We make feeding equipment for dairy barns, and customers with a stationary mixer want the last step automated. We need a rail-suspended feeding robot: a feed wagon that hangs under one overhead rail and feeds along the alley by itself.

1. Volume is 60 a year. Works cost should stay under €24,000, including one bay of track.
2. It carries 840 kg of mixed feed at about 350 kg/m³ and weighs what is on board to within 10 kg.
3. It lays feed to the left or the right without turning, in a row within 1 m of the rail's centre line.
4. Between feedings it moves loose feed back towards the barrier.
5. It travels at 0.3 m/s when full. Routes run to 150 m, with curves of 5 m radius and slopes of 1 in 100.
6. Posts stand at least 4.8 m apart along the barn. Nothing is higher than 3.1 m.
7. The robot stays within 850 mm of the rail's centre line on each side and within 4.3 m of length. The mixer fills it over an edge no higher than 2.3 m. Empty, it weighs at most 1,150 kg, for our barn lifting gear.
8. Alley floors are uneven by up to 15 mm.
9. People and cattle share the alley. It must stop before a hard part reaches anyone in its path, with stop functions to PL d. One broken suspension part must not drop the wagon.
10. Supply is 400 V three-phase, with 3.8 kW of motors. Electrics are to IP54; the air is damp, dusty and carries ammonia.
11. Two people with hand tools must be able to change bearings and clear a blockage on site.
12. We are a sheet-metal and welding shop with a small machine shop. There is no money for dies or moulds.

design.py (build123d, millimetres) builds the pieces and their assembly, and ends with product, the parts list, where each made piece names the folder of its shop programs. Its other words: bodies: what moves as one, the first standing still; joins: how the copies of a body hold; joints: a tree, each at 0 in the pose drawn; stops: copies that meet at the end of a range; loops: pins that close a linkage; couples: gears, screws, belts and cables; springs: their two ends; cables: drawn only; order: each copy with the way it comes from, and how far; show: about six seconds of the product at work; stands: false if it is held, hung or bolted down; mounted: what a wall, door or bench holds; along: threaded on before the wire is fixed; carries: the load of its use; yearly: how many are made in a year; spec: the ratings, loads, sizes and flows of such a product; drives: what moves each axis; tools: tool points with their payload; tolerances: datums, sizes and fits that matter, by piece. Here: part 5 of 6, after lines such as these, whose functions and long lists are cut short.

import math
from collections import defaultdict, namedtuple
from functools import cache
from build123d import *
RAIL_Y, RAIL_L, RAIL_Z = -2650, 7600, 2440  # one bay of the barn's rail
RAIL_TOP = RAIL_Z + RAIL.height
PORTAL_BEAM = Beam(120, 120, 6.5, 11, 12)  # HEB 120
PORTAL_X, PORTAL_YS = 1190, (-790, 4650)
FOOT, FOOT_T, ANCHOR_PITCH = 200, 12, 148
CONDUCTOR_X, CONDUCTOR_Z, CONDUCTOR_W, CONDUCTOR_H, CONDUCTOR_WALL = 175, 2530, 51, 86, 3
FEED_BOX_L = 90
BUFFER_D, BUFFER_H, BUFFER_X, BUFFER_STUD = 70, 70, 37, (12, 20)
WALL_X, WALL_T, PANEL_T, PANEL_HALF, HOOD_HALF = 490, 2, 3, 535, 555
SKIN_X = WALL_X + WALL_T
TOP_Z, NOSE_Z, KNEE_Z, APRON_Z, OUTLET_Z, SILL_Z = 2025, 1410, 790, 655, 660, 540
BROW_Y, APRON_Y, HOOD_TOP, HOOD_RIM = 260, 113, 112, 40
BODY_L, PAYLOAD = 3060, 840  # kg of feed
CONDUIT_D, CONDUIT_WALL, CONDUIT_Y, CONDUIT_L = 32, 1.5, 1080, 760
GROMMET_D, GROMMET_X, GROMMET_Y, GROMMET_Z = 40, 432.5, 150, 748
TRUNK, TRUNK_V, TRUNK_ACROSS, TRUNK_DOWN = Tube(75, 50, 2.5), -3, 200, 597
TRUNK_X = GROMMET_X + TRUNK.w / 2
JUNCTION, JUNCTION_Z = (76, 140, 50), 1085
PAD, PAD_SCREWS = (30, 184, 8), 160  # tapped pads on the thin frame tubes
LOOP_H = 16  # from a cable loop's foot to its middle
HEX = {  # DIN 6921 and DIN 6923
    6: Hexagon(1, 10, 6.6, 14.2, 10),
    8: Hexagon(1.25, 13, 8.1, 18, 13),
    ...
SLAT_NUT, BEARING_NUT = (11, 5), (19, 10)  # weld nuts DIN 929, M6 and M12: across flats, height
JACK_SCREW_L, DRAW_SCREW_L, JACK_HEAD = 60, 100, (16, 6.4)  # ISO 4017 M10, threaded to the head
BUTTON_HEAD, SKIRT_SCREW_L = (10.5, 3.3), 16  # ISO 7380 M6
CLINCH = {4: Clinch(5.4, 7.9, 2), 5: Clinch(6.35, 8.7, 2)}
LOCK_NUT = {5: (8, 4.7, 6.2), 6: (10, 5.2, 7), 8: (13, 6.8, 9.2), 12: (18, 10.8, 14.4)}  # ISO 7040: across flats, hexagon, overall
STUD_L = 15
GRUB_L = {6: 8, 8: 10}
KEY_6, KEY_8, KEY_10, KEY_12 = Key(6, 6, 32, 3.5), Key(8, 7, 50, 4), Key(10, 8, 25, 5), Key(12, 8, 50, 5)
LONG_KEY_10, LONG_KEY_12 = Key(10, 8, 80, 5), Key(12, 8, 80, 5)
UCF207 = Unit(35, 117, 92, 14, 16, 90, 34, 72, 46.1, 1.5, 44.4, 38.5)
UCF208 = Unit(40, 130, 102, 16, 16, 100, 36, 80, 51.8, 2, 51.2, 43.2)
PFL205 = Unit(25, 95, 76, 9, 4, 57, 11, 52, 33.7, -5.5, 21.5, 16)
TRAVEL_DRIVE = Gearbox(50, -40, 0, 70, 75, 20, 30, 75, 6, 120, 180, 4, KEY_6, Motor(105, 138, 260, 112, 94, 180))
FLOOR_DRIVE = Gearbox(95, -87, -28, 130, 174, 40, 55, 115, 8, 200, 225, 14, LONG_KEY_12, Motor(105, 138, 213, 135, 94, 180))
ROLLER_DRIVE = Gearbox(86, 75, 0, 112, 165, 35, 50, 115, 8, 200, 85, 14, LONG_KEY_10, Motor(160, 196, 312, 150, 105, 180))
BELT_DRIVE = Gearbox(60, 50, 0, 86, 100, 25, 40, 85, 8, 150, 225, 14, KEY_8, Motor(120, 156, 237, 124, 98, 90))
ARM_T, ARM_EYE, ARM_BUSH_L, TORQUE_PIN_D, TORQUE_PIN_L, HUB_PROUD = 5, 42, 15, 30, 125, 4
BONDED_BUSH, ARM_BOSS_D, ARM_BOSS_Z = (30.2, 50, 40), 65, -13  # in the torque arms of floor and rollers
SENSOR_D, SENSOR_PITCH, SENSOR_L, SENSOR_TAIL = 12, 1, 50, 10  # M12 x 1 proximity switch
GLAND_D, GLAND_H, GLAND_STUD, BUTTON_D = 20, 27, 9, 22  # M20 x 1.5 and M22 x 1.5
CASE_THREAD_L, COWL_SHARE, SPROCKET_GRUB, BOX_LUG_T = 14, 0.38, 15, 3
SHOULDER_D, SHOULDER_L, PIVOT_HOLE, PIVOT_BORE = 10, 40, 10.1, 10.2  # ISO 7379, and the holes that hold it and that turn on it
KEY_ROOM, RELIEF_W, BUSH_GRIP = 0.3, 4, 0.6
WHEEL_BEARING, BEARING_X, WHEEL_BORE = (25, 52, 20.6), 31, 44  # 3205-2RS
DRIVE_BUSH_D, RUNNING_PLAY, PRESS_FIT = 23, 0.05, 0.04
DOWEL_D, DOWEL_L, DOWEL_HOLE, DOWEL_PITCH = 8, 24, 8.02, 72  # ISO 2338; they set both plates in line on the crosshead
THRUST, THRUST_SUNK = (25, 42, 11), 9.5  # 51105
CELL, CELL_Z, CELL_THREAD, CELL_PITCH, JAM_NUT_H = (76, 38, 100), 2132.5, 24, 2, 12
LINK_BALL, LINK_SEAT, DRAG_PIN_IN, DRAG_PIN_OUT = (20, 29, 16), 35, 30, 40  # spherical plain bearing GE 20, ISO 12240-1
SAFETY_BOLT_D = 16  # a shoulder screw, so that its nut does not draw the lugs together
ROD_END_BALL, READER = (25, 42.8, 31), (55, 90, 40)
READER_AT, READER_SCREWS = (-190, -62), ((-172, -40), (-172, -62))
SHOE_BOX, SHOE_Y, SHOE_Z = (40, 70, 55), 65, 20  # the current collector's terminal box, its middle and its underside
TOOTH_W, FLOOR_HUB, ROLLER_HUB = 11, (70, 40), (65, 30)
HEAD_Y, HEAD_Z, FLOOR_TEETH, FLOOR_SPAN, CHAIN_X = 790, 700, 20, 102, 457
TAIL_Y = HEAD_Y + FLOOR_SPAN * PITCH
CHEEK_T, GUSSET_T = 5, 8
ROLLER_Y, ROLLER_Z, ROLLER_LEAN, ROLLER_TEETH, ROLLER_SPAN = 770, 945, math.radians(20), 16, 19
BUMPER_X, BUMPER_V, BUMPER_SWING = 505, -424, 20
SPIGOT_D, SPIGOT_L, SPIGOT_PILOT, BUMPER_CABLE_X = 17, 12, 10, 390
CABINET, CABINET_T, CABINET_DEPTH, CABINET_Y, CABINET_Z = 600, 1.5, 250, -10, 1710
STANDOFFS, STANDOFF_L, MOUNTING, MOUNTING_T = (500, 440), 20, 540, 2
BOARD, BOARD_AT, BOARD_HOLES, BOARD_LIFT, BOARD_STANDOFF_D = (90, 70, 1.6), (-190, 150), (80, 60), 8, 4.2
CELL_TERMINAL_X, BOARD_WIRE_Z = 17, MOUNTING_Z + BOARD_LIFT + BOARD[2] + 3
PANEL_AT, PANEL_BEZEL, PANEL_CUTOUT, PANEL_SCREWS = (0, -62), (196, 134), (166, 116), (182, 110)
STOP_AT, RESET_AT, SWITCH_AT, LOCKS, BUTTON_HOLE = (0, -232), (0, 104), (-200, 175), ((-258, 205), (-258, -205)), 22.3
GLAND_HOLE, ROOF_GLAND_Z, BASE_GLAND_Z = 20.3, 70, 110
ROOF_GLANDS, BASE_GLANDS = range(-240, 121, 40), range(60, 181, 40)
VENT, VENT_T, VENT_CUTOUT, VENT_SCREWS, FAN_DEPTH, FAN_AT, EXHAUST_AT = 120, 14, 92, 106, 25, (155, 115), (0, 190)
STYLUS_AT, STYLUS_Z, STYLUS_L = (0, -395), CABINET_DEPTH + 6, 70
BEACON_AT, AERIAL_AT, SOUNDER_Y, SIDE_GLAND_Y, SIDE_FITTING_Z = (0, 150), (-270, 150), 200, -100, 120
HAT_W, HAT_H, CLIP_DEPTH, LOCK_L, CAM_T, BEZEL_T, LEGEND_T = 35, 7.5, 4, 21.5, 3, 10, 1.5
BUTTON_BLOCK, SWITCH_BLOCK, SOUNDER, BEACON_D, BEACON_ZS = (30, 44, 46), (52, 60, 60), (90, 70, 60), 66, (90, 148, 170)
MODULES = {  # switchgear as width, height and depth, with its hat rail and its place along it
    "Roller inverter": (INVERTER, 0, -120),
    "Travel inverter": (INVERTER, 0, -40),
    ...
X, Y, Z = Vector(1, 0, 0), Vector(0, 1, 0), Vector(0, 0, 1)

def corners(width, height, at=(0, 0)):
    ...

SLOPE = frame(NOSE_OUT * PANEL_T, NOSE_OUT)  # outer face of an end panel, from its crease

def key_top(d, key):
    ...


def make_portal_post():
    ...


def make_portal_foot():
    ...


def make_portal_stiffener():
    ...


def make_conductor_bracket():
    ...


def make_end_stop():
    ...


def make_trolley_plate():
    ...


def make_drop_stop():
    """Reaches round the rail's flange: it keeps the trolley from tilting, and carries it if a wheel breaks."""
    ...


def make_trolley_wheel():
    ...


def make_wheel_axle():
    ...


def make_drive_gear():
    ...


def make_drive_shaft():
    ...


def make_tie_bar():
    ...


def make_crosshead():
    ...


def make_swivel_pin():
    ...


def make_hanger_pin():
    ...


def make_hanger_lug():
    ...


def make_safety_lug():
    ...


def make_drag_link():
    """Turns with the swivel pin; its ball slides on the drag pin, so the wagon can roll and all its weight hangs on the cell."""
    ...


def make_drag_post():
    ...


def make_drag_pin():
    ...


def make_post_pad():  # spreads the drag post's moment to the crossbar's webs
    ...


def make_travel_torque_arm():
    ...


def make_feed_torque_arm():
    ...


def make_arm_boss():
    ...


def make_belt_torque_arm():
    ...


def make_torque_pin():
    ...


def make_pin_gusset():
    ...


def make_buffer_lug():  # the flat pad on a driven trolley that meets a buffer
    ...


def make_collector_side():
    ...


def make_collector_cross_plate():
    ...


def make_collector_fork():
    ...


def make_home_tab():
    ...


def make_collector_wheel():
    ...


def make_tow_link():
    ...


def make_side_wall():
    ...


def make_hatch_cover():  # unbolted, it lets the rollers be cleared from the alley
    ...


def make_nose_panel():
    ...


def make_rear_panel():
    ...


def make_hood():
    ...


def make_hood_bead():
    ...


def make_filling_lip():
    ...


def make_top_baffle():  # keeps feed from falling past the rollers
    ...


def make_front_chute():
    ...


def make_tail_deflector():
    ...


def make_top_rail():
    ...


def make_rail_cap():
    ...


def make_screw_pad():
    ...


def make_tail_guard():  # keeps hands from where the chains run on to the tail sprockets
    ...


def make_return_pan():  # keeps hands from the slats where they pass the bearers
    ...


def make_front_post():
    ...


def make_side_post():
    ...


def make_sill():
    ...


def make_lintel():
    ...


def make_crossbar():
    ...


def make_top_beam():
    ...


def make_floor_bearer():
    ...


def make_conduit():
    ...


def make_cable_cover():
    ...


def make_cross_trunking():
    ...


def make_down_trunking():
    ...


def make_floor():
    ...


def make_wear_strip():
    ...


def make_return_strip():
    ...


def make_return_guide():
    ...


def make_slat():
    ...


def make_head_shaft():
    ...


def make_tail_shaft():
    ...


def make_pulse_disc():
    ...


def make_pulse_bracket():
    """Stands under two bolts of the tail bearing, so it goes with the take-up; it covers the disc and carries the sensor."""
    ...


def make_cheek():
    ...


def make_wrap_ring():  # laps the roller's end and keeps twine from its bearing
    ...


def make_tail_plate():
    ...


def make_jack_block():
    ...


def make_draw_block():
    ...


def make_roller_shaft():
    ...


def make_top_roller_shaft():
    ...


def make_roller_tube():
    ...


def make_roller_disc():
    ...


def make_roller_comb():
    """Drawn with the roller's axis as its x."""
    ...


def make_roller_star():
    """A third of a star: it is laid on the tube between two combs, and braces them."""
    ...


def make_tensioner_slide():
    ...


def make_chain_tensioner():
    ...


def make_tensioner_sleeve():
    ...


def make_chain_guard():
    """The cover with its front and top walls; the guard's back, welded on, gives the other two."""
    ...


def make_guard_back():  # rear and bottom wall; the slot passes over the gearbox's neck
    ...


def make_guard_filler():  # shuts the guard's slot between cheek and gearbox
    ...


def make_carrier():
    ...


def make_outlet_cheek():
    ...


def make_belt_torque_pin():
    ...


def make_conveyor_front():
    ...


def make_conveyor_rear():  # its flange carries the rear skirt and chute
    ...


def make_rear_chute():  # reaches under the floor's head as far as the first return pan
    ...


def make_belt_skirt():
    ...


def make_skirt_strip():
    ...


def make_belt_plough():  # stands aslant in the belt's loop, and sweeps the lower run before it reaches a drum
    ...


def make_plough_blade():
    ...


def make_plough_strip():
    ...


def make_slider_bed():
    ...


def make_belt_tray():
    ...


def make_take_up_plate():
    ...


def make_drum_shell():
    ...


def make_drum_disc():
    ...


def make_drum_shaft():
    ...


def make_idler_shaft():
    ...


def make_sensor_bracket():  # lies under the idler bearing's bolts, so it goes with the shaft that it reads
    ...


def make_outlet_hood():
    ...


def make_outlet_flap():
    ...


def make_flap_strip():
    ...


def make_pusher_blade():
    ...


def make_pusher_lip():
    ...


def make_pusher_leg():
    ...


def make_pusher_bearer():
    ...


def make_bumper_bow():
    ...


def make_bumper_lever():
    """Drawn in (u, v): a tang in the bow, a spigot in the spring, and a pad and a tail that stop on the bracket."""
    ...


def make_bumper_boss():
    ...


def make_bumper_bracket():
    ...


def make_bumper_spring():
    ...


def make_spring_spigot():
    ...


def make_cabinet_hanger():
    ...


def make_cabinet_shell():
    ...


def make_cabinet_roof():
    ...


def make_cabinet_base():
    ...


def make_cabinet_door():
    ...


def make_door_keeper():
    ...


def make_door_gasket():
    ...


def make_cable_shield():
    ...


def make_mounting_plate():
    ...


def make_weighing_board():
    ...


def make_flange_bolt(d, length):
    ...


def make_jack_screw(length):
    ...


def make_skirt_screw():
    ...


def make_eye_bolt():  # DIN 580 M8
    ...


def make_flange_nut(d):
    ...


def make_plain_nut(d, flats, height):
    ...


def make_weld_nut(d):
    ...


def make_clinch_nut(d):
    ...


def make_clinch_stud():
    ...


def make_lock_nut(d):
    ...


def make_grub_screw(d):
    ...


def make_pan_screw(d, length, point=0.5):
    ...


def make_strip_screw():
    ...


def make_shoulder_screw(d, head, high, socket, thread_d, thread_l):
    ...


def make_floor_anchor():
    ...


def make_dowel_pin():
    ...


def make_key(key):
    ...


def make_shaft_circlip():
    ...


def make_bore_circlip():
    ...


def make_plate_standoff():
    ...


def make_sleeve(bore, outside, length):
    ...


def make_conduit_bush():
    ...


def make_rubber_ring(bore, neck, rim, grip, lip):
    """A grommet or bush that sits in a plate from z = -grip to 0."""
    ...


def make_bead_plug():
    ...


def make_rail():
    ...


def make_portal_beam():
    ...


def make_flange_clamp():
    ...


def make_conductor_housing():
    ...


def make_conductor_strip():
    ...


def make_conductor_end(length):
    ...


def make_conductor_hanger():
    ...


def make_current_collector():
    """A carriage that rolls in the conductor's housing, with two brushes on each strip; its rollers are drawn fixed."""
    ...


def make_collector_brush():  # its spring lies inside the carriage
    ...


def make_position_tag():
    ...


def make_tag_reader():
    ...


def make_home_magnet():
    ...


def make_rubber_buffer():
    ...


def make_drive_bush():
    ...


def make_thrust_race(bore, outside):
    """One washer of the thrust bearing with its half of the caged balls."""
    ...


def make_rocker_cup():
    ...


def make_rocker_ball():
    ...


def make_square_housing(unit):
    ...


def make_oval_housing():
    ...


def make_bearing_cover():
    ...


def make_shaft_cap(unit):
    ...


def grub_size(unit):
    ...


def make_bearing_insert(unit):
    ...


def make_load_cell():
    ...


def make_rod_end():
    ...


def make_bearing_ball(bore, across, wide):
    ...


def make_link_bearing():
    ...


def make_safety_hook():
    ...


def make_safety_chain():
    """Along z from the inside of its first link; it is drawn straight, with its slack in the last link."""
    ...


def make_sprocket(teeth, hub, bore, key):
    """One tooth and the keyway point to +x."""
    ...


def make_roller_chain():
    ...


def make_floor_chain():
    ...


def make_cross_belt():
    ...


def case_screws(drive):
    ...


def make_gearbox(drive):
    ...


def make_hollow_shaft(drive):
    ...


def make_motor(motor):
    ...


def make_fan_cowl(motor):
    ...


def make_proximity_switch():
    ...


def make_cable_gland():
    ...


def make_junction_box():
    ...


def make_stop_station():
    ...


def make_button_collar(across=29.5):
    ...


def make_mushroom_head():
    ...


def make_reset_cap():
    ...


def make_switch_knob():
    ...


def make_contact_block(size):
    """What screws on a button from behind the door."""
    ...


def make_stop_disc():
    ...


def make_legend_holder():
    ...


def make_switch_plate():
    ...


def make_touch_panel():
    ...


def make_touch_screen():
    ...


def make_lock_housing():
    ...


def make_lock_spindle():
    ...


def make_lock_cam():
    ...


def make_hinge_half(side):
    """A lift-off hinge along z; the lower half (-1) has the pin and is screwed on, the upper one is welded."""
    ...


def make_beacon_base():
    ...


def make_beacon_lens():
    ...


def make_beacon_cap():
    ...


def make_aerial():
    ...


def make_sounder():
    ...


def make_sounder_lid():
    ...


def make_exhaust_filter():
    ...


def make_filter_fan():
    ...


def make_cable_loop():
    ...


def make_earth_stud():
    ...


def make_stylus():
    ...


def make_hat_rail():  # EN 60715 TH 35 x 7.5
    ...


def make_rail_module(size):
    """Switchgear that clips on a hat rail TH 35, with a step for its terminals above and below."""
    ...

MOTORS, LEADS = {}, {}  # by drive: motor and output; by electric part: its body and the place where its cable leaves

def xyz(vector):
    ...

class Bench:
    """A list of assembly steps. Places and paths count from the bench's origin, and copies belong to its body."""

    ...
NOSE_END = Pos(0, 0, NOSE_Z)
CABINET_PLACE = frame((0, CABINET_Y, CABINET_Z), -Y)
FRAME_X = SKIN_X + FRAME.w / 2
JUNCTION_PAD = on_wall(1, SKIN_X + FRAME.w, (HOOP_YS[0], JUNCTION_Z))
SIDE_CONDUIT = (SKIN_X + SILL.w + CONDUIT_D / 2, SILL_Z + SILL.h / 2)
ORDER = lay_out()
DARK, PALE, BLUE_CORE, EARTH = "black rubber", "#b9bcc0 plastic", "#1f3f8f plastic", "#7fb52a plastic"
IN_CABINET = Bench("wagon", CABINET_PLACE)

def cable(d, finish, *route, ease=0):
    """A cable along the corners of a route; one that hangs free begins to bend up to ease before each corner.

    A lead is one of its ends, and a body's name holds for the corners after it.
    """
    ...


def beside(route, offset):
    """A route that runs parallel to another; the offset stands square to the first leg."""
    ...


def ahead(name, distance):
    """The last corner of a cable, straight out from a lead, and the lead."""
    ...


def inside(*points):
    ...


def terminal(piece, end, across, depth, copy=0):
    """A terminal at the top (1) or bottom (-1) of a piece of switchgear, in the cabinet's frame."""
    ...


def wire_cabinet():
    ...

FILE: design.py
def wire_top():
    glands = dict(zip(("rear pulses", "rear cell", "front cell", "front pulses", "rollers", "reader", "rear drive", "front drive", "supply", "home"), ROOF_GLANDS))
    gland_y, deck = CABINET_Y - ROOF_GLAND_Z, TOP_Z + CONDUIT_D / 2

    def under(name, level):
        return Vector(glands[name], level, ROOF_GLAND_Z)

    def over(name, z):
        return glands[name], gland_y, z

    def to_rear(x, z):
        """Past the front hanger and through the conduit on the top beam."""
        return beside([(-52, BROW_Y, deck), (-52, 700, deck), (0, 1000, deck), (0, CONDUIT_Y + CONDUIT_L + 60, deck)], Vector(x, 0, z))

    def before_inverters(name, to, level):
        return inside(to, (to.X, level, to.Z), (to.X, level, 180), (glands[name], 265, 180), under(name, 265))

    inverter, controller = terminal("Travel inverter", 1, 0, 0).Y, terminal("Controller", 1, 0, 0).Y
    switch = (CABINET_PLACE.inverse() * LEADS["main switch 1"].origin).position
    loop = inside((266, switch.Y, switch.Z), (266, 20, switch.Z), (266, 20, 110), (266, 250, 110), under("supply", 250))
    # Each cable to a trolley hangs in a loop, long enough for the swivel's whole range
    route = [over("supply", 2090), (135, -10, 2110), (150, 240, 2110), "front trolley", (160, 240, 2290), (165, SHOE_Y, 2290)]
    cable(10, DARK, LEADS["main switch 1"], loop[0], "wagon", *loop[1:], *route, LEADS["collector"], ease=45)
    route = before_inverters("reader", terminal("Controller", 1, 45, 80), 54)
    route += [over("reader", 2150), (-50, 190, 2150), "front trolley", (-130, 190, 2250)]
    cable(7, PALE, *route, *ahead("reader", 70), ease=35)
    route = before_inverters("home", terminal("Controller", 1, 57, 80), 55)
    route += [over("home", 2062), (100, 40, 2062), (70, 250, 2090), "front trolley", (10, 250, 2200)]
    cable(6, DARK, *route, *ahead("home", 130), ease=35)
    route = [over("front pulses", 2055), (-175, -40, 2110), (-165, 20, 2180), (-150, 230, 2090), "front trolley", (-150, 440, 2120), (-190, 430, 2330)]
    cable(6, DARK, *inside(under("front pulses", controller)), *route, *ahead("front pulses", 28), ease=60)
    route = [over("rollers", 2085), (-180, -118, 2055), (-290, -112, 2025), (-FRAME_X, 300, 2036), (-FRAME_X, 1400, 2036), (-600, 1400, 2036)]
    cable(11, DARK, *inside(under("rollers", inverter)), *route, *ahead("top roller motor", 72), ease=50)
    route = [over("front drive", 2078), (42, BROW_Y, deck), (42, 1040, deck)]
    cable(10, DARK, *inside(under("front drive", inverter)), *route, *ahead("front drive motor", 280), ease=35)
    route = [*to_rear(5, 4), (5, 2080, deck + 20), (130, 2080, 2090), (130, 1900, 2130)]
    cable(10, DARK, *inside(under("rear drive", inverter)), over("rear drive", 2078), *route, *ahead("rear drive motor", 200), ease=45)
    for name, x, route in (
        ("rear cell", -CELL_TERMINAL_X, [*to_rear(-7, 3), (-50, 2200, deck), (-50, 2430, deck)]),
        ("front cell", CELL_TERMINAL_X, [(-75, BROW_Y, deck + 20), (-75, 470, deck + 20)]),
    ):
        board = Vector(*BOARD_AT, BOARD_WIRE_Z) + Vector(x, BOARD[1] / 2)
        cable(6, PALE, *inside(board, board + Y * 25, under(name, 265)), over(name, 2060), *route, *ahead(name, 42))
    to = terminal("Controller", 1, -55, ROOF_GLAND_Z)
    route = [over("rear pulses", 2060), (-120, 200, deck - 7), *to_rear(0, -7), (50, 2200, deck), (50, 2430, deck), (170, 2470, 2150)]
    cable(6, DARK, *inside(to, to + Y * 45, under("rear pulses", to.Y + 45)), *route, *ahead("rear pulses", 28))


def wire_track():  # the mains cable comes out of the floor behind the rear portal
    feed, y = Vector(CONDUCTOR_X + CONDUCTOR_W / 2 + 3, RAIL_Y + RAIL_L + FEED_BOX_L / 2, CONDUCTOR_Z + CONDUCTOR_H / 2), PORTAL_YS[1] + 68
    beam = RAIL_TOP + PORTAL_BEAM.height / 2
    cable(13, DARK, "track", (PORTAL_X, y + 90, 0), (PORTAL_X, y, 200), (PORTAL_X, y, beam), (feed.X + 60, y, beam), feed + X * 60, feed)
    bond = feed - X * (CONDUCTOR_W + 6)
    cable(5, EARTH, "track", bond, bond - X * 40, *ahead("rail earth", 50))


def wire_body():
    slope, gland_y = Bench("wagon", NOSE_END * SLOPE), CABINET_Y - BASE_GLAND_Z
    level, middle = TRUNK_V - TRUNK.w / 2, TRUNK.h / 2
    bend = slope.point((GROMMET_X, TRUNK_V - TRUNK_DOWN + 10, middle))
    trunk = [
        slope.point((TRUNK_X - TRUNK_ACROSS - 25, level, middle)), slope.point((GROMMET_X, level, middle)), bend,
        (GROMMET_X, bend.Y, GROMMET_Z), (GROMMET_X, GROMMET_Y, GROMMET_Z), (SKIN_X + 34, GROMMET_Y, GROMMET_Z),
    ]
    signals, floor, belt = (beside(trunk, (Y * 7).rotate(Axis.X, 120 * k)) for k in range(3))
    up = [Vector(x, -265, BASE_GLAND_Z) for x in BASE_GLANDS]
    down = [(x, gland_y, z) for x, z in zip(BASE_GLANDS, (1300, 1315, 1328, 1341))]
    box = JUNCTION_PAD.position + X * (PAD[2] + JUNCTION[2] / 2)
    front, back = box - Y * JUNCTION[0] / 2, box + Y * JUNCTION[0] / 2

    to = terminal("Terminal row", -1, -29, 50)
    route = [slope.point(p) for p in ((260, -84, 8), (BUMPER_CABLE_X, -84, 8), (BUMPER_CABLE_X, BUMPER_V, 8))]
    cable(6, PALE, *inside(to, to - Y * 18, up[0]), down[0], *route, *ahead("front bumper 1", 48))
    to = terminal("Terminal row", -1, -12, 50)
    cable(9, PALE, *inside(to, to - Y * 20, up[1]), down[1], *signals, signals[-1] + Z * (JUNCTION_Z - GROMMET_Z), front - Y * 50, front)
    to = terminal("Floor inverter", -1, 28, BASE_GLAND_Z)
    cable(9, DARK, *inside(to, to - Y * 160, up[2]), down[2], *floor, floor[-1] + Vector(10, 150, 184), *ahead("floor motor", 90))
    to = terminal("Belt inverter", -1, 5, BASE_GLAND_Z)
    behind_belt = [(544, 340, 712), (544, 690, 712), (544, 690, 478), (380, 690, 478)]
    cable(9, DARK, *inside(to), down[3], *belt, *behind_belt[:-1], (-110, 690, 478), *ahead("cross belt motor", 150))
    cable(5, DARK, front - Z * 45, front + Vector(0, -20, -45), (538, 342, 980), (538, 342, 790), (544, 380, 722), *beside(behind_belt, Z * 10)[1:], *ahead("belt pulses", 47))

    def from_box(drop, y):
        start = back - Z * drop
        return [start, start + Y * 30, (FRAME_X, 540, start.Z), (FRAME_X, y, start.Z)]

    def to_tail(drop, y, across, lift):  # through the conduit on the right sill
        x, z = SIDE_CONDUIT[0] + across, SIDE_CONDUIT[1] + lift
        return [*from_box(drop, y), (x, y, 640), (x, y, z), Vector(x, TAIL_Y + 60, z)]

    cable(5, DARK, *to_tail(50, 1000, 4, -4), (590, TAIL_Y + 100, 600), (640, TAIL_Y + 70, 690), *ahead("floor pulses", 30))
    tail = BODY_L - APRON_Y + PANEL_T + LOOP_H
    for name, x, route in (
        ("rear bumper 1", -BUMPER_CABLE_X, to_tail(35, 1012, -3, -4)),
        ("rear stop", 0, to_tail(20, 1024, 4, 4)),
        ("rear bumper -1", BUMPER_CABLE_X, to_tail(5, 1036, -3, 4)),
    ):
        corner = Vector(route[-1].X, tail + route[-1].X - SIDE_CONDUIT[0], route[-1].Z)
        cable(5, DARK, *route[:-1], corner, (x, corner.Y, corner.Z), (x, corner.Y, KNEE_Z), *ahead(name, 48.5))
    y, z = GROMMET_Y + 6, GROMMET_Z - 11  # the left bumper switch's cable crosses behind the chute
    route = [slope.point(p) for p in ((-420, BUMPER_V, 120), (-478, BUMPER_V, 4), (-478, -600, 4), (-542, -610, 4))]
    route += [(-542, y, z), (SKIN_X + 50, y, z), (SKIN_X + 50, y, JUNCTION_Z + 25), front + Vector(0, -50, 25), front + Z * 25]
    cable(5, DARK, LEADS["front bumper -1"], LEADS["front bumper -1"].point(Z * 18.5), *route)

    to, gland = terminal("Controller", -1, -40, 78), Vector(-CABINET / 2, SIDE_GLAND_Y, SIDE_FITTING_Z)
    horn = Vector(-CABINET / 2 - 35, SOUNDER_Y - SOUNDER[0] / 2, SIDE_FITTING_Z)
    cable(6, DARK, *inside(horn, horn - Y * 70, gland + Vector(-105, 70), gland - X * 95, (to.X, gland.Y, gland.Z), (to.X, gland.Y, to.Z), to), ease=50)
    collar, eye = Vector(*STOP_AT, STYLUS_Z) - Y * 15, Vector(*STYLUS_AT, STYLUS_Z)
    cable(2, "#d8d2b0 plastic", "door", *inside(collar, collar + Vector(14, -50)), "stylus", *inside(eye + Y * 20, eye - Y * 20), ease=20)  # the stylus's cord


wire_track()
wire_cabinet()
wire_top()
wire_body()


# ---------------------------------------------------------------- pieces

S235, S355, DC01, C45, ALLOY = "mild steel S235", "structural steel S355", "steel DC01", "steel C45", "alloy steel 42CrMo4"
STAINLESS, ACETAL = "stainless steel 304", "acetal (POM)"
BLUE, NAVY, GREY, LIGHT_GREY, DARK_GREY = "#24408e paint", "#1b2a5c paint", "#8b949e paint", "#c9ccd1 paint", "#55575a paint"
BRUSHED, ZINC, BLACK, WHITE = "stainless steel", "zinc steel", "black plastic", "#d9d6cf plastic"
MADE = {
    (S235, GREY): ["Portal post", "Portal foot", "Portal stiffener", "Conductor bracket", "End stop"],
    (S235, BLUE): [
        "Collector side", "Collector cross plate", "Home tab", "Tow link", "Travel torque arm", "Feed torque arm", "Belt torque arm",
        "Side wall", "Nose panel", "Rear panel", "Hood", "Top baffle", "Return guide", "Conduit", "Cable cover", "Carrier",
        "Outlet cheek", "Take-up plate", "Draw block", "Pusher bearer", "Bumper bracket", "Spring spigot", "Cabinet hanger", "Rail cap", "Screw pad",
        "Hatch cover", "Hood bead", "Guard filler", "Wrap ring",
    ],
    (S355, BLUE): [
        "Top rail", "Front post", "Side post", "Sill", "Lintel", "Crossbar", "Top beam", "Floor bearer", "Hanger lug", "Drag post",
        "Torque pin", "Cheek", "Tail plate", "Roller shaft", "Top roller shaft", "Roller tube", "Roller disc", "Roller star",
        "Post pad", "Pin gusset", "Safety lug", "Arm boss", "Roller comb",
    ],
    (S355, NAVY): ["Trolley plate", "Drop stop", "Buffer lug"],
    (S235, NAVY): ["Pusher blade", "Pusher leg"],
    (S235, "black paint"): ["Lip strip"],
    (S355, ZINC): ["Crosshead", "Drag link", "Slat", "Tensioner sleeve", "Tensioner slide", "Belt torque pin", "Pulse disc"],
    (S355, GREY): ["Drum shell", "Drum disc", "Drum shaft", "Idler shaft"],
    (C45, "nickel"): ["Drive shaft"],
    (ALLOY, ZINC): ["Tie bar"],
    (C45, ZINC): ["Head shaft", "Tail shaft"],
    (ALLOY, "blackened steel"): ["Trolley wheel", "Drive gear", "Wheel axle", "Swivel pin", "Hanger pin"],
    (STAINLESS, BRUSHED): [
        "Filling lip", "Front chute", "Tail deflector", "Chain guard", "Guard back", "Tail guard", "Conveyor front", "Conveyor rear", "Slider bed", "Belt tray",
        "Jack block", "Sensor bracket", "Outlet hood", "Flap strip", "Bumper bow", "Bumper lever", "Bumper boss", "Bumper spring",
        "Drag pin", "Collector fork", "Floor", "Return pan", "Pulse bracket", "Rear chute", "Skirt strip", "Belt plough", "Plough strip",
    ],
    (DC01, LIGHT_GREY): ["Cabinet shell", "Cabinet roof", "Cabinet base", "Cabinet door"],
    (S235, LIGHT_GREY): ["Door keeper"],
    (DC01, DARK_GREY): ["Cable shield"],
    ("galvanised steel DX51D", ZINC): ["Mounting plate"],
    (ACETAL, BLACK): ["Collector wheel", "Chain tensioner"],
    ("HDPE", WHITE): ["Wear strip", "Return strip"],
    ("PVC", WHITE): ["Cross trunking", "Down trunking"],
    ("rubber EPDM", "black rubber"): ["Outlet flap", "Pusher lip", "Belt skirt", "Plough blade"],
    ("foam", "black rubber"): ["Door gasket"],
    ("FR4", "green plastic"): ["Weighing board"],
}


def folder(piece):
    return piece.lower().replace(" ", "_").replace("-", "_")


def thread(male, d, start, end, pitch=None):
    start, end = (Z * p if isinstance(p, (int, float)) else Vector(p) for p in (start, end))
    return {"male": male, "d": d, "pitch": pitch or HEX[d].pitch, "from": xyz(start), "to": xyz(end)}


def bought(name, material, finish, grams, *threads, **more):
    return {"bought": name, "material": material, "finish": finish, "grams": round(grams, 1), **({"threads": list(threads)} if threads else {}), **more}


def gearmotor_pieces(kind, drive, name, grams):
    taps = [thread(False, drive.screw, p, p + Z * CASE_THREAD_L) for p in case_screws(drive)]
    z = drive.width + drive.collar / 2
    grub = [thread(False, 8, (-drive.hub / 2, 0, z), (-drive.bore / 2, 0, z))] if drive.collar > HUB_PROUD else []
    paint = NAVY if drive is TRAVEL_DRIVE else GREY
    return {
        f"{kind} gearbox": bought(name, "aluminium", paint, grams[0], *taps),
        f"{kind} motor": bought(name, "aluminium", paint, grams[1]),
        f"{kind} fan cowl": bought(name, "steel", "black paint", grams[2]),
        f"{kind} hollow shaft": bought(name, C45, "steel", grams[3], *grub),
    }


def bearing_pieces(housing, unit, name, material, finish, grams):
    grub = thread(False, grub_size(unit), (unit.rim / 2, 0, unit.grub_at), (unit.bore / 2, 0, unit.grub_at))
    return {housing: bought(name, material, finish, grams[0]), f"Bearing insert {unit.bore}": bought(name, BEARING_STEEL, "bright steel", grams[1], grub)}


def sprocket_piece(teeth, hub, bore, key, grams):
    grub = thread(False, 8, (hub[0] / 2, 0, SPROCKET_GRUB), (key_top(bore, key), 0, SPROCKET_GRUB))
    return bought(f"sprocket 12B-1, {teeth} teeth, hub {hub[0]} x {hub[1]}, bore {bore}, keyway {key.width}", C45, "steel", grams, grub)


def button_pieces(piece, moving, contacts, name, finish, contact_name):
    return {
        piece: bought(name, "PA6", BLACK, 20, thread(True, BUTTON_D, 0, -14, 1.5)),
        f"{piece} {moving}": bought(name, "PA6", finish, 14),
        contacts: bought(contact_name, "PA6", "grey plastic", 60, thread(False, BUTTON_D, 0, 15, 1.5)),
    }


BOLTS = [(6, 12), (8, 16), (8, 20), (8, 25), (10, 20), (10, 30), (10, 40), (10, 120), (12, 30), (12, 35), (12, 40), (12, 50)]
KEYS = [KEY_6, KEY_8, KEY_10, LONG_KEY_10, KEY_12, LONG_KEY_12]
BEARING_STEEL, STEEL_DENSITY = "bearing steel 100Cr6", 0.00785
M20_STUD = thread(True, GLAND_D, 0, -GLAND_STUD, 1.5)
VENT_THREADS = [thread(False, 4, (*p, 0), (*p, 8), 0.7) for p in corners(VENT_SCREWS, VENT_SCREWS)]
CONDUCTOR = "enclosed conductor rail, 4 poles, 500 V 40 A, with end feed"
COLLECTOR = "double current collector on rollers, 2 sprung brushes a pole, 500 V 35 A, with terminal box"
WHEEL_BEARING_NAME = "double-row angular contact ball bearing 3205-2RS, 25 x 52 x 20.6"
THRUST_NAME = "single-direction thrust ball bearing, size 51105, 39 kN static"
ROD_END = "male rod end SA 25, stud M24 x 2, bore 25, 68 kN"
ROCKER_NAME = "angular contact spherical plain bearing GAC 25, 25 x 47 x 15, PTFE lined"
LINK_BEARING = "spherical plain bearing GE 20, 20 x 35 x 16, stainless, PTFE lined"
STATION = "emergency stop station 68 x 68 with fixing lugs, 40 mm head, 2 NC"
PANEL = "touch panel 7 inch, 24 V 0.4 A, IP65"
LOCK = "quarter-turn cabinet lock, double-bit insert, housing M20 x 1.5"
HINGE = "lift-off flag hinge 12 x 60, 30 kg a pair"
BEACON = "LED flashing beacon 66 mm, yellow, 24 V 3 W"
HORN = "warning sounder 24 V 2 W, 100 dB, IP65"
# Screws without a serrated or nylon-insert nut are set with medium thread lock
BOUGHT = {
    **{
        f"Bolt M{d}x{length}": bought(
            f"hex flange bolt M{d} x {length}, class 8.8, zinc plated, DIN 6921", "steel, class 8.8", ZINC,
            STEEL_DENSITY * d * d * (0.72 * length + 2.4 * d), thread(True, d, -2 * HEX[d].pitch, -length),
        )
        for d, length in BOLTS
    },
    **{
        f"Nut M{d}": bought(f"serrated flange nut M{d}, class 8, zinc plated, DIN 6923", "steel, class 8", ZINC, STEEL_DENSITY * 1.7 * d**3, thread(False, d, 0, d))
        for d in (8, 10, 12, 16)
    },
    **{f"Weld nut M{d}": bought(f"weld nut M{d} on a 30 x 30 plate, unplated", S235, "steel", 9 + d, thread(False, d, 0, d - 1)) for d in (8, 10)},
    **{
        f"Key {w}x{h}x{length}": bought(f"parallel key DIN6885 A {w} x {h} x {length}, steel C45", C45, "steel", STEEL_DENSITY * w * h * length)
        for w, h, length, _ in KEYS
    },
    **{f"Grub screw M{d}": {"bought": f"ISO4026 M{d}x{length}"} for d, length in GRUB_L.items()},
    **{f"Screw {size}": {"bought": f"ISO7045 {size}"} for size in ("M3x6", "M4x8", "M5x8", "M5x10")},
    "Strip screw": {"bought": "ISO10642 M5x20"},
    "Tapping screw": {"bought": "TAPPING 4.2x13"},
    **{f"Clinch nut M{d}": {"bought": f"CLINCH M{d}"} for d in CLINCH},
    **{f"Lock nut M{d}": {"bought": f"ISO7040 M{d}"} for d in LOCK_NUT},
    "Clinch stud": {"bought": f"STUD M5x{STUD_L}"},
    "Dowel pin": {"bought": f"ISO2338 {DOWEL_D}x{DOWEL_L}"},
    "Jack screw": {"bought": f"ISO4017 M10x{JACK_SCREW_L}"},
    "Draw screw": {"bought": f"ISO4017 M10x{DRAW_SCREW_L}"},
    "Skirt screw": {"bought": f"ISO7380 M6x{SKIRT_SCREW_L}"},
    "Slat nut": bought("hexagon weld nut M6, DIN 929, unplated", S235, ZINC, 3, thread(False, 6, 0, SLAT_NUT[1])),
    "Bearing nut": bought("hexagon weld nut M12, DIN 929, unplated", S235, BLUE, 14, thread(False, 12, 0, BEARING_NUT[1])),
    "Eye bolt": bought("lifting eye bolt M8, DIN 580, zinc plated", "steel", ZINC, 55, thread(True, 8, 0, -13)),
    "Stainless weld nut": bought("weld nut M8 on a 30 x 30 plate, stainless A2", STAINLESS, BRUSHED, 17, thread(False, 8, 0, 7)),
    "Jam nut M24": {"bought": "ISO4035 M24x2"},
    "Switch nut": {"bought": "ISO4035 M12x1"},
    "Board standoff": {"bought": "STANDOFF M3x10"},
    "Home magnet": {"bought": "MAGNET 20x5"},
    "Shoulder screw": bought("socket shoulder screw M8, shoulder 10 x 40, class 12.9", "steel, class 12.9", "blackened steel", 38, thread(True, 8, -SHOULDER_L, -SHOULDER_L - 13)),
    "Safety bolt": bought("socket shoulder screw M12, shoulder 16 x 40, class 12.9", "steel, class 12.9", "blackened steel", 110, thread(True, 12, -SHOULDER_L, -SHOULDER_L - 18)),
    "Floor anchor": bought("resin anchor stud M16, zinc plated", "steel, class 8.8", ZINC, 56, thread(True, 16, 0, FOOT_T + 24)),
    "Plate standoff": bought("male-female hexagon standoff M8 x 20 + 14, 13 across flats, steel", "steel", ZINC, 22, thread(True, 8, 0, -14), thread(False, 8, STANDOFF_L, 3)),
    "Shaft circlip": bought("shaft circlip DIN 471 25 x 1.2, groove 23.9 x 1.3", "spring steel", "blackened steel", 1.8, flexible=True),
    "Bore circlip": bought("bore circlip DIN 472 52 x 2, groove 55 x 2.15", "spring steel", "blackened steel", 8.8, flexible=True),
    "Rubber bush": bought("flanged rubber bush 30 x 42 x 15, for a 5 mm plate", "rubber EPDM", "black rubber", 19),
    "Bonded bush": bought("rubber-metal bush 30 x 50 x 40, bonded between two steel sleeves, 5 kN radial", "steel", "blackened steel", 190),
    "Wall grommet": bought("rubber grommet for a 40 mm hole, 40 x 32, 2 mm panel", "rubber EPDM", "black rubber", 6.9, flexible=True),
    "Nose grommet": bought("rubber grommet for a 40 mm hole, 40 x 32, 3 mm panel", "rubber EPDM", "black rubber", 7.4, flexible=True),
    "Cheek plug": bought("blind rubber grommet for a 30 mm hole, 5 mm panel", "rubber EPDM", "black rubber", 9, flexible=True),
    "Cable loop": bought("weld-on cable loop, 23 mm inside", S235, BLUE, 17),
    **{f"Shaft cap {unit.bore}": bought(f"pressed-steel end cap {unit.seat} mm for a flange bearing unit", "steel", BLUE, 90) for unit in (UCF207, UCF208)},
    "Conduit bush": bought("push-in end bush for 32 mm steel conduit", "LDPE", BLACK, 2),
    "Bead plug": bought("soft end plug for tube 20 x 1.5", "TPE", "#24408e plastic", 4),
    "Rubber buffer": bought("cellular polyurethane crane buffer 70 x 70, 250 J, stud M12", "TPU", "black rubber", 210, thread(True, BUFFER_STUD[0], 0, -BUFFER_STUD[1])),
    "Rail": bought("rolled beam IPE 220 x 7600, S235, sawn, drilled and painted", S235, GREY, 199000),
    "Portal beam": bought("rolled beam HEB 120 x 2480, S235, sawn and drilled", S235, GREY, 66200),
    "Flange clamp": bought("girder clamp M12, for a 9 mm flange", "cast iron", ZINC, 160),
    "Conductor housing": bought(CONDUCTOR, "PVC", "#6e2630 plastic", 7400),
    "Conductor strip": bought(CONDUCTOR, "copper", "copper", 1220),
    "Conductor feed box": bought(CONDUCTOR, "PVC", BLACK, 300),
    "Conductor end cap": bought("end cap for enclosed conductor rail 51 x 86", "PVC", BLACK, 50),
    "Conductor hanger": bought("snap-in hanger clip for enclosed conductor rail 51 x 86, stud M8", "spring steel", ZINC, 160, thread(True, 8, RAIL_TOP - CONDUCTOR_Z, RAIL_TOP - CONDUCTOR_Z + 16)),
    "Current collector": bought(COLLECTOR, "PA6-GF30", BLACK, 620),
    "Collector brush": bought(COLLECTOR, "copper", "copper", 10),
    "Position tag": bought("passive UHF RFID position tag for mounting on metal, tapped M8", "PA6", BLACK, 90, thread(False, 8, 0, 15)),
    "Tag reader": bought(
        "UHF RFID reader 24 V 0.2 A, antenna in its top, range 0.5 m, IP67", "PA6", "#3a3d42 plastic", 220,
        *(thread(False, 6, Vector(p) - Vector(READER_AT), Vector(*p, 10) - Vector(READER_AT)) for p in READER_SCREWS),
    ),
    "Wheel bearing inner ring": bought(WHEEL_BEARING_NAME, BEARING_STEEL, "bright steel", 70),
    "Wheel bearing outer ring": bought(WHEEL_BEARING_NAME, BEARING_STEEL, "bright steel", 110),
    "Drive bush": bought("flanged composite bush 20 x 23 x 11.5, flange 30", "steel-backed PTFE", "bronze", 12),
    "Rocker bearing cup": bought(ROCKER_NAME, BEARING_STEEL, "bright steel", 66),
    "Rocker bearing ball": bought(ROCKER_NAME, BEARING_STEEL, "chrome", 74),
    "Thrust bearing housing washer": bought(THRUST_NAME, BEARING_STEEL, "bright steel", 30),
    "Thrust bearing shaft washer": bought(THRUST_NAME, BEARING_STEEL, "bright steel", 30),
    "Load cell": bought(
        "S-type load cell 2 t, 350 ohm, 2 mV/V, M24 x 2, IP67", "alloy steel", "nickel", 1900,
        thread(False, CELL_THREAD, 0, 30, 2), thread(False, CELL_THREAD, CELL[2], CELL[2] - 30, 2),
    ),
    "Rod end": bought(ROD_END, "steel", ZINC, 481, thread(True, CELL_THREAD, 37, 94, 2)),
    "Rod end ball": bought(ROD_END, BEARING_STEEL, "chrome", 169),
    "Link bearing": bought(LINK_BEARING, "stainless steel 420", "bright steel", 40),
    "Link bearing ball": bought(LINK_BEARING, "stainless steel 420", "chrome", 30),
    "Safety hook": bought("self-locking eye hook, grade 80, 2 t", "alloy steel", "#d9a21b paint", 450),
    "Safety chain": bought("long-link chain 11 x 64, grade 80, 4 links, breaks at 150 kN, zinc-plated", "alloy steel", ZINC, 550),
    **bearing_pieces("Bearing housing 35", UCF207, "four-bolt flange bearing UCF207 with triple-lip seals, bore 35", "cast iron", BLUE, (1284, 216)),
    **bearing_pieces("Bearing housing 40", UCF208, "four-bolt flange bearing UCF208 with triple-lip seals, bore 40", "cast iron", BLUE, (1621, 279)),
    **bearing_pieces("Drum bearing housing", PFL205, "pressed-steel flanged bearing unit SBPFL205, shaft 25, bolts 76 apart", "steel", ZINC, (200, 90)),
    "Bearing cover": bought("push-on end cover for oval bearing unit 205", "PP", "#24408e plastic", 25),
    "Floor sprocket": sprocket_piece(FLOOR_TEETH, FLOOR_HUB, UCF208.bore, KEY_12, 1400),
    "Roller sprocket": sprocket_piece(ROLLER_TEETH, ROLLER_HUB, UCF207.bore, KEY_10, 850),
    "Floor chain": bought("roller chain 12B-1, simplex, 224 pitches, attachment A1 at every 14th", "steel", "steel", 5500),
    "Roller chain": bought("roller chain 12B-1, simplex, 54 pitches", "steel", "steel", 1290),
    "Cross belt": bought("endless PVC conveyor belt 500 x 3, 2334 inside", "PVC", "#26282b plastic", 4200),
    **gearmotor_pieces("Travel", TRAVEL_DRIVE, "worm gearmotor 20:1, 27 N m, hollow shaft 20, motor 400 V 0.25 kW 0.8 A with spring brake 4 N m", (2000, 7500, 300, 250)),
    **gearmotor_pieces("Floor", FLOOR_DRIVE, "helical-worm gearmotor 530:1, centres 87, 520 N m, hollow shaft 40, motor 400 V 0.37 kW 1.1 A", (15000, 5750, 250, 1250)),
    **gearmotor_pieces("Roller", ROLLER_DRIVE, "worm gearmotor 7.5:1, 100 N m, hollow shaft 35, motor 400 V 2.2 kW 5 A", (8000, 20500, 500, 1000)),
    **gearmotor_pieces("Belt", BELT_DRIVE, "worm gearmotor 7.5:1, 34 N m, hollow shaft 25, motor 400 V 0.75 kW 1.9 A", (2900, 9200, 300, 600)),

    "Proximity switch": bought("proximity switch M12 x 1, 24 V 15 mA, two outputs, IP67", "stainless steel 303", "nickel", 30, thread(True, SENSOR_D, 0, SENSOR_L, 1)),
    "Safety switch": bought(
        "fail-safe inductive safety switch M12 x 1, 24 V 20 mA, two OSSD outputs, PL d, IP67", "stainless steel 303", "nickel", 35, thread(True, SENSOR_D, 0, SENSOR_L, 1)
    ),
    "Home switch": bought("magnetic-field switch M12 x 1, range 60 mm, 24 V 10 mA, IP67", "stainless steel 303", "nickel", 30, thread(True, SENSOR_D, 0, SENSOR_L, 1)),
    "Cable gland": bought("cable gland M20 x 1.5, cable 6 to 13 mm, nylon, IP68", "PA6", "grey plastic", 12.8, M20_STUD),
    "Locknut M20": bought("locknut M20 x 1.5, nylon", "PA6", "grey plastic", 2, thread(False, GLAND_D, 0, 6, 1.5)),
    "Junction box": bought("sensor junction box 76 x 140 x 55 with terminals and cable entries, 24 V, IP66", "PC", "#24408e plastic", 280),
    "Stop station": bought(STATION, "ABS", "yellow plastic", 125),
    "Stop station head": bought(STATION, "PA6", "red plastic", 14),
    **button_pieces("Stop button", "head", "Stop contacts", "emergency stop button 22 mm, 40 mm head, twist release", "red plastic", "contact block 22 mm, 2 NC, 24 V 2 A"),
    **button_pieces("Reset button", "cap", "Reset contacts", "push button 22 mm, momentary, raised", "#2a5d9c plastic", "contact block 22 mm, 1 NO, 24 V 2 A"),
    **button_pieces("Main switch", "knob", "Main switch contacts", "main switch handle 64 mm, 0-1, for a 22 mm hole", BLACK, "load-break switch, 3 poles, 400 V 25 A"),
    "Stop disc": bought("yellow disc 90 for a 22 mm emergency stop button", "PVC", "#e8b81c plastic", 12),
    "Legend holder": bought("legend holder 36 x 56 for a 22 mm button", "PA6", "#8e949b plastic", 3),
    "Switch plate": bought("legend plate 68 x 80 for a 22 mm main switch", "PVC", WHITE, 9),
    "Touch panel": bought(PANEL, "aluminium", "#6d7076 paint", 700, *(thread(False, 4, (*p, 0), (*p, 8), 0.7) for p in corners(*PANEL_SCREWS))),
    "Touch screen": bought(PANEL, "glass", "#d5d9d2 plastic", 80),
    "Lock housing": bought(LOCK, "zinc", LIGHT_GREY, 50, thread(True, GLAND_D, 0, -18, 1.5)),
    "Lock spindle": bought(LOCK, "zinc", "blackened steel", 20, thread(False, 6, -9, 0.2 - LOCK_L - CAM_T)),
    "Lock cam": bought("cam 34 for a quarter-turn lock, square 8", "steel", ZINC, 16),
    "Hinge lower half": bought(HINGE, S235, LIGHT_GREY, 36),
    "Hinge upper half": bought(HINGE, S235, LIGHT_GREY, 28),
    "Beacon base": bought(BEACON, "PC", BLACK, 110, M20_STUD),
    "Beacon lens": bought(BEACON, "PC", "#f2e21c plastic", 70),
    "Beacon cap": bought(BEACON, "PC", BLACK, 20),
    "Aerial": bought("WLAN rod aerial 2.4 GHz, stud M20 x 1.5", "ASA", "grey plastic", 45, M20_STUD),
    "Sounder": bought(HORN, "ABS", BLACK, 150, M20_STUD),
    "Sounder lid": bought(HORN, "ABS", WHITE, 30),
    "Filter fan": bought("filter fan 24 V 4 W, 25 m3/h, IP54, for a 92 mm cut-out", "ABS V0", "grey plastic", 230, *VENT_THREADS),
    "Exhaust filter": bought("exhaust filter, IP54, for a 92 mm cut-out", "ABS V0", "grey plastic", 90, *VENT_THREADS),
    "Earth stud": bought("weld-on earth stud with flat tab 6.3", S235, "copper", 4.5),
    "Stylus": bought("touch-screen stylus on a cord", "ABS", BLACK, 3),
    "Hat rail": bought("top-hat rail TH 35 x 7.5, 360 long, EN 60715", "steel", ZINC, 125),
    "Roller inverter": bought("frequency inverter 400 V 2.2 kW 5.6 A, with rail clip", "PC-ABS V0", "dark grey plastic", 1300),
    **{f"{kind} inverter": bought("frequency inverter 400 V 0.75 kW 2.4 A, brake relay, with rail clip", "PC-ABS V0", "dark grey plastic", 1100) for kind in ("Travel", "Floor", "Belt")},
    "Controller": bought("programmable controller 24 V 0.5 A, 14 inputs, 10 outputs, 2 analogue, RS-485 and WLAN, with rail clip", "PC-ABS V0", "grey plastic", 450),
    "Safety relay": bought("configurable safety relay 24 V 0.2 A, 20 safe inputs, 4 safe outputs, PL e, with rail clip", "PA6 V0", "yellow plastic", 260),
    "Power supply": bought("power supply 400 V to 24 V 5 A 120 W, fused, with rail clip", "aluminium", "aluminium", 620),
    "Terminal row": bought("double-deck terminal blocks 24 x 2.5 mm2 with earth terminals, with rail clip", "PA6 V0", "grey plastic", 190),
    "Contactor": bought("contactor 3 poles, 400 V 18 A, coil 24 V with suppressor, with rail clip", "PA6 V0", "grey plastic", 480),
    "Circuit breaker": bought("circuit breaker 3 poles, 400 V C16, with rail clip", "PA6 V0", WHITE, 350),
    "Cabinet heater": bought("touch-safe PTC enclosure heater 24 V 30 W with thermostat and thermal fuse, with rail clip", "aluminium", BLACK, 200),
}

PIECES = {piece: {"folder": folder(piece), "material": material, "finish": finish} for (material, finish), pieces in MADE.items() for piece in pieces}

if __name__ == "__main__":
    portal_beam = make_portal_beam()
    portal_stiffener = make_portal_stiffener()
    portal_post = make_portal_post()
    portal_foot = make_portal_foot()
    floor_anchor = make_floor_anchor()
    nut_m16 = make_flange_nut(16)
    rail = make_rail()
    earth_stud = make_earth_stud()
    flange_clamp = make_flange_clamp()
    bolt_m12x50 = make_flange_bolt(12, 50)
    nut_m12 = make_flange_nut(12)
    conductor_bracket = make_conductor_bracket()
    bolt_m12x40 = make_flange_bolt(12, 40)
    position_tag = make_position_tag()
    bolt_m8x16 = make_flange_bolt(8, 16)
    conductor_hanger = make_conductor_hanger()
    nut_m8 = make_flange_nut(8)
    conductor_strip = make_conductor_strip()
    conductor_housing = make_conductor_housing()
    conductor_feed_box = make_conductor_end(FEED_BOX_L)
    home_magnet = make_home_magnet()
    drive_shaft = make_drive_shaft()
    key_6x6x32 = make_key(KEY_6)
    travel_motor = make_motor(TRAVEL_DRIVE.motor)
    travel_hollow_shaft = make_hollow_shaft(TRAVEL_DRIVE)
    travel_gearbox = make_gearbox(TRAVEL_DRIVE)
    travel_fan_cowl = make_fan_cowl(TRAVEL_DRIVE.motor)
    travel_torque_arm = make_travel_torque_arm()
    bolt_m6x12 = make_flange_bolt(6, 12)
    rubber_bush = make_rubber_ring(TORQUE_PIN_D - BUSH_GRIP, ARM_EYE, ARM_EYE + 8, ARM_T, (ARM_BUSH_L - ARM_T) / 2)
    drive_gear = make_drive_gear()
    grub_screw_m6 = make_grub_screw(6)
    tie_bar = make_tie_bar()
    safety_hook = make_safety_hook()
    safety_chain = make_safety_chain()
    trolley_plate = make_trolley_plate()
    drop_stop = make_drop_stop()
    drive_bush = make_drive_bush()
    trolley_wheel = make_trolley_wheel()
    wheel_bearing_inner_ring = make_sleeve(WHEEL_BEARING[0], 36, WHEEL_BEARING[2])
    wheel_bearing_outer_ring = make_sleeve(36.1, *WHEEL_BEARING[1:])
    bore_circlip = make_bore_circlip()
    wheel_axle = make_wheel_axle()
    shaft_circlip = make_shaft_circlip()
    bolt_m12x30 = make_flange_bolt(12, 30)
    crosshead = make_crosshead()
    rocker_bearing_cup = make_rocker_cup()
    rocker_bearing_ball = make_rocker_ball()
    dowel_pin = make_dowel_pin()
    thrust_bearing_housing_washer = make_thrust_race(THRUST[0] + 1, THRUST[1])
    thrust_bearing_shaft_washer = make_thrust_race(*THRUST[:2])
    swivel_pin = make_swivel_pin()
    proximity_switch = make_proximity_switch()
    switch_nut = make_plain_nut(SENSOR_D, 18, 6)
    jam_nut_m24 = make_plain_nut(CELL_THREAD, 36, JAM_NUT_H)
    drag_link = make_drag_link()
    link_bearing = make_link_bearing()
    link_bearing_ball = make_bearing_ball(*LINK_BALL)
    load_cell = make_load_cell()
    rod_end = make_rod_end()
    rod_end_ball = make_bearing_ball(*ROD_END_BALL)
    tow_link = make_tow_link()
    collector_cross_plate = make_collector_cross_plate()
    home_tab = make_home_tab()
    collector_side = make_collector_side()
    buffer_lug = make_buffer_lug()
    collector_wheel = make_collector_wheel()
    shoulder_screw = make_shoulder_screw(SHOULDER_D, 16, 7, 5, 8, 13)
    tag_reader = make_tag_reader()
    collector_fork = make_collector_fork()
    current_collector = make_current_collector()
    collector_brush = make_collector_brush()
    home_switch = make_proximity_switch()
    conductor_end_cap = make_conductor_end(3)
    end_stop = make_end_stop()
    rubber_buffer = make_rubber_buffer()
    bolt_m10x40 = make_flange_bolt(10, 40)
    nut_m10 = make_flange_nut(10)
    side_wall = make_side_wall()
    floor_bearer = make_floor_bearer()
    floor = make_floor()
    pusher_bearer = make_pusher_bearer()
    crossbar = make_crossbar()
    top_beam = make_top_beam()
    top_baffle = make_top_baffle()
    top_rail = make_top_rail()
    lintel = make_lintel()
    sill = make_sill()
    front_post = make_front_post()
    rail_cap = make_rail_cap()
    screw_pad = make_screw_pad()
    side_post = make_side_post()
    outlet_cheek = make_outlet_cheek()
    return_guide = make_return_guide()
    weld_nut_m8 = make_weld_nut(8)
    weld_nut_m10 = make_weld_nut(10)
    torque_pin = make_torque_pin()
    cable_loop = make_cable_loop()
    conduit = make_conduit()
    hanger_lug = make_hanger_lug()
    safety_lug = make_safety_lug()
    post_pad = make_post_pad()
    drag_post = make_drag_post()
    drag_pin = make_drag_pin()
    nose_panel = make_nose_panel()
    clinch_stud = make_clinch_stud()
    rear_panel = make_rear_panel()
    hood = make_hood()
    hood_bead = make_hood_bead()
    carrier = make_carrier()
    cable_cover = make_cable_cover()
    cabinet_hanger = make_cabinet_hanger()
    bumper_bracket = make_bumper_bracket()
    spring_spigot = make_spring_spigot()
    wall_grommet = make_rubber_ring(GROMMET_D - 8, GROMMET_D, GROMMET_D + 4, WALL_T, 2.2)
    conduit_bush = make_conduit_bush()
    bead_plug = make_bead_plug()
    nose_grommet = make_rubber_ring(GROMMET_D - 8, GROMMET_D, GROMMET_D + 4, PANEL_T, 2.2)
    filling_lip = make_filling_lip()
    lock_nut_m5 = make_lock_nut(5)
    wear_strip = make_wear_strip()
    return_strip = make_return_strip()
    strip_screw = make_strip_screw()
    tapping_screw = make_pan_screw(4.2, 13, 3.4)
    head_shaft = make_head_shaft()
    key_12x8x50 = make_key(KEY_12)
    floor_sprocket = make_sprocket(FLOOR_TEETH, FLOOR_HUB, UCF208.bore, KEY_12)
    grub_screw_m8 = make_grub_screw(8)
    tail_shaft = make_tail_shaft()
    floor_chain = make_floor_chain()
    slat = make_slat()
    slat_nut = make_plain_nut(6, *SLAT_NUT)
    roller_shaft = make_roller_shaft()
    roller_disc = make_roller_disc()
    roller_tube = make_roller_tube()
    roller_comb = make_roller_comb()
    roller_star = make_roller_star()
    top_roller_shaft = make_top_roller_shaft()
    cheek = make_cheek()
    guard_filler = make_guard_filler()
    wrap_ring = make_wrap_ring()
    bearing_nut = make_plain_nut(12, *BEARING_NUT)
    bearing_housing_40 = make_square_housing(UCF208)
    bearing_insert_40 = make_bearing_insert(UCF208)
    bolt_m12x35 = make_flange_bolt(12, 35)
    bearing_housing_35 = make_square_housing(UCF207)
    bearing_insert_35 = make_bearing_insert(UCF207)
    tail_plate = make_tail_plate()
    hatch_cover = make_hatch_cover()
    draw_block = make_draw_block()
    draw_screw = make_jack_screw(DRAW_SCREW_L)
    bolt_m10x20 = make_flange_bolt(10, 20)
    shaft_cap_40 = make_shaft_cap(UCF208)
    pin_gusset = make_pin_gusset()
    cheek_plug = make_rubber_ring(0, TORQUE_PIN_D + 0.3, TORQUE_PIN_D + 5, CHEEK_T, 2.2)
    shaft_cap_35 = make_shaft_cap(UCF207)
    pulse_disc = make_pulse_disc()
    pulse_bracket = make_pulse_bracket()
    key_10x8x25 = make_key(KEY_10)
    roller_sprocket = make_sprocket(ROLLER_TEETH, ROLLER_HUB, UCF207.bore, KEY_10)
    roller_chain = make_roller_chain()
    tensioner_slide = make_tensioner_slide()
    tensioner_sleeve = make_tensioner_sleeve()
    chain_tensioner = make_chain_tensioner()
    bolt_m10x120 = make_flange_bolt(10, 120)
    key_10x8x80 = make_key(LONG_KEY_10)
    roller_motor = make_motor(ROLLER_DRIVE.motor)
    roller_hollow_shaft = make_hollow_shaft(ROLLER_DRIVE)
    roller_gearbox = make_gearbox(ROLLER_DRIVE)
    roller_fan_cowl = make_fan_cowl(ROLLER_DRIVE.motor)
    feed_torque_arm = make_feed_torque_arm()
    arm_boss = make_arm_boss()
    bonded_bush = make_sleeve(BONDED_BUSH[0], BONDED_BUSH[1] + PRESS_FIT, BONDED_BUSH[2])
    key_12x8x80 = make_key(LONG_KEY_12)
    floor_motor = make_motor(FLOOR_DRIVE.motor)
    floor_hollow_shaft = make_hollow_shaft(FLOOR_DRIVE)
    floor_gearbox = make_gearbox(FLOOR_DRIVE)
    floor_fan_cowl = make_fan_cowl(FLOOR_DRIVE.motor)
    chain_guard = make_chain_guard()
    guard_back = make_guard_back()
    screw_m5x8 = make_pan_screw(5, 8)
    tail_guard = make_tail_guard()
    return_pan = make_return_pan()
    front_chute = make_front_chute()
    belt_skirt = make_belt_skirt()
    skirt_strip = make_skirt_strip()
    skirt_screw = make_skirt_screw()
    lock_nut_m6 = make_lock_nut(6)
    tail_deflector = make_tail_deflector()
    slider_bed = make_slider_bed()
    stainless_weld_nut = make_weld_nut(8)
    belt_plough = make_belt_plough()
    plough_blade = make_plough_blade()
    plough_strip = make_plough_strip()
    conveyor_rear = make_conveyor_rear()
    jack_block = make_jack_block()
    take_up_plate = make_take_up_plate()
    drum_bearing_housing = make_oval_housing()
    bearing_insert_25 = make_bearing_insert(PFL205)
    bolt_m8x20 = make_flange_bolt(8, 20)
    sensor_bracket = make_sensor_bracket()
    jack_screw = make_jack_screw(JACK_SCREW_L)
    drum_shaft = make_drum_shaft()
    drum_disc = make_drum_disc()
    drum_shell = make_drum_shell()
    idler_shaft = make_idler_shaft()
    cross_belt = make_cross_belt()
    conveyor_front = make_conveyor_front()
    eye_bolt = make_eye_bolt()
    rear_chute = make_rear_chute()
    key_8x7x50 = make_key(KEY_8)
    bearing_cover = make_bearing_cover()
    belt_tray = make_belt_tray()
    belt_torque_pin = make_belt_torque_pin()
    belt_motor = make_motor(BELT_DRIVE.motor)
    belt_hollow_shaft = make_hollow_shaft(BELT_DRIVE)
    belt_gearbox = make_gearbox(BELT_DRIVE)
    belt_fan_cowl = make_fan_cowl(BELT_DRIVE.motor)
    belt_torque_arm = make_belt_torque_arm()
    outlet_hood = make_outlet_hood()
    outlet_flap = make_outlet_flap()
    flap_strip = make_flap_strip()
    lock_nut_m8 = make_lock_nut(8)
    down_trunking = make_down_trunking()
    cross_trunking = make_cross_trunking()
    junction_box = make_junction_box()
    stop_station = make_stop_station()
    stop_station_head = make_mushroom_head()
    screw_m5x10 = make_pan_screw(5, 10)
    bumper_bow = make_bumper_bow()
    bumper_lever = make_bumper_lever()
    bumper_boss = make_bumper_boss()
    bumper_spring = make_bumper_spring()
    safety_switch = make_proximity_switch()
    cabinet_shell = make_cabinet_shell()
    cabinet_roof = make_cabinet_roof()
    cabinet_base = make_cabinet_base()
    clinch_nut_m5 = make_clinch_nut(5)
    cable_gland = make_cable_gland()
    locknut_m20 = make_plain_nut(GLAND_D, 26, 6)
    sounder = make_sounder()
    sounder_lid = make_sounder_lid()
    beacon_base = make_beacon_base()
    beacon_lens = make_beacon_lens()
    beacon_cap = make_beacon_cap()
    aerial = make_aerial()
    filter_fan = make_filter_fan()
    screw_m4x8 = make_pan_screw(4, 8)
    exhaust_filter = make_exhaust_filter()
    cable_shield = make_cable_shield()
    plate_standoff = make_plate_standoff()
    mounting_plate = make_mounting_plate()
    board_standoff = make_sleeve(3, BOARD_STANDOFF_D, BOARD_LIFT + MOUNTING_T)
    clinch_nut_m4 = make_clinch_nut(4)
    weighing_board = make_weighing_board()
    screw_m3x6 = make_pan_screw(3, 6)
    hat_rail = make_hat_rail()
    roller_inverter = make_rail_module(MODULES["Roller inverter"][0])
    travel_inverter = make_rail_module(MODULES["Travel inverter"][0])
    floor_inverter = make_rail_module(MODULES["Floor inverter"][0])
    belt_inverter = make_rail_module(MODULES["Belt inverter"][0])
    controller = make_rail_module(MODULES["Controller"][0])
    safety_relay = make_rail_module(MODULES["Safety relay"][0])
    power_supply = make_rail_module(MODULES["Power supply"][0])
    terminal_row = make_rail_module(MODULES["Terminal row"][0])
    contactor = make_rail_module(MODULES["Contactor"][0])
    circuit_breaker = make_rail_module(MODULES["Circuit breaker"][0])
    cabinet_heater = make_rail_module(MODULES["Cabinet heater"][0])
    cabinet_door = make_cabinet_door()
    hinge_upper_half = make_hinge_half(1)
    door_keeper = make_door_keeper()
    door_gasket = make_door_gasket()
    touch_panel = make_touch_panel()
    touch_screen = make_touch_screen()
    stop_disc = make_stop_disc()
    stop_button = make_button_collar()
    stop_button_head = make_mushroom_head()
    stop_contacts = make_contact_block(BUTTON_BLOCK)
    legend_holder = make_legend_holder()
    reset_button = make_button_collar()
    reset_button_cap = make_reset_cap()
    reset_contacts = make_contact_block(BUTTON_BLOCK)
    switch_plate = make_switch_plate()
    main_switch = make_button_collar(64)
    main_switch_knob = make_switch_knob()
    main_switch_contacts = make_contact_block(SWITCH_BLOCK)
    lock_housing = make_lock_housing()
    lock_spindle = make_lock_spindle()
    lock_cam = make_lock_cam()
    hinge_lower_half = make_hinge_half(-1)
    stylus = make_stylus()
    hanger_pin = make_hanger_pin()
    safety_bolt = make_shoulder_screw(SAFETY_BOLT_D, 24, 11, 8, 12, 18)
    lock_nut_m12 = make_lock_nut(12)
    pusher_blade = make_pusher_blade()
    pusher_leg = make_pusher_leg()
    pusher_lip = make_pusher_lip()
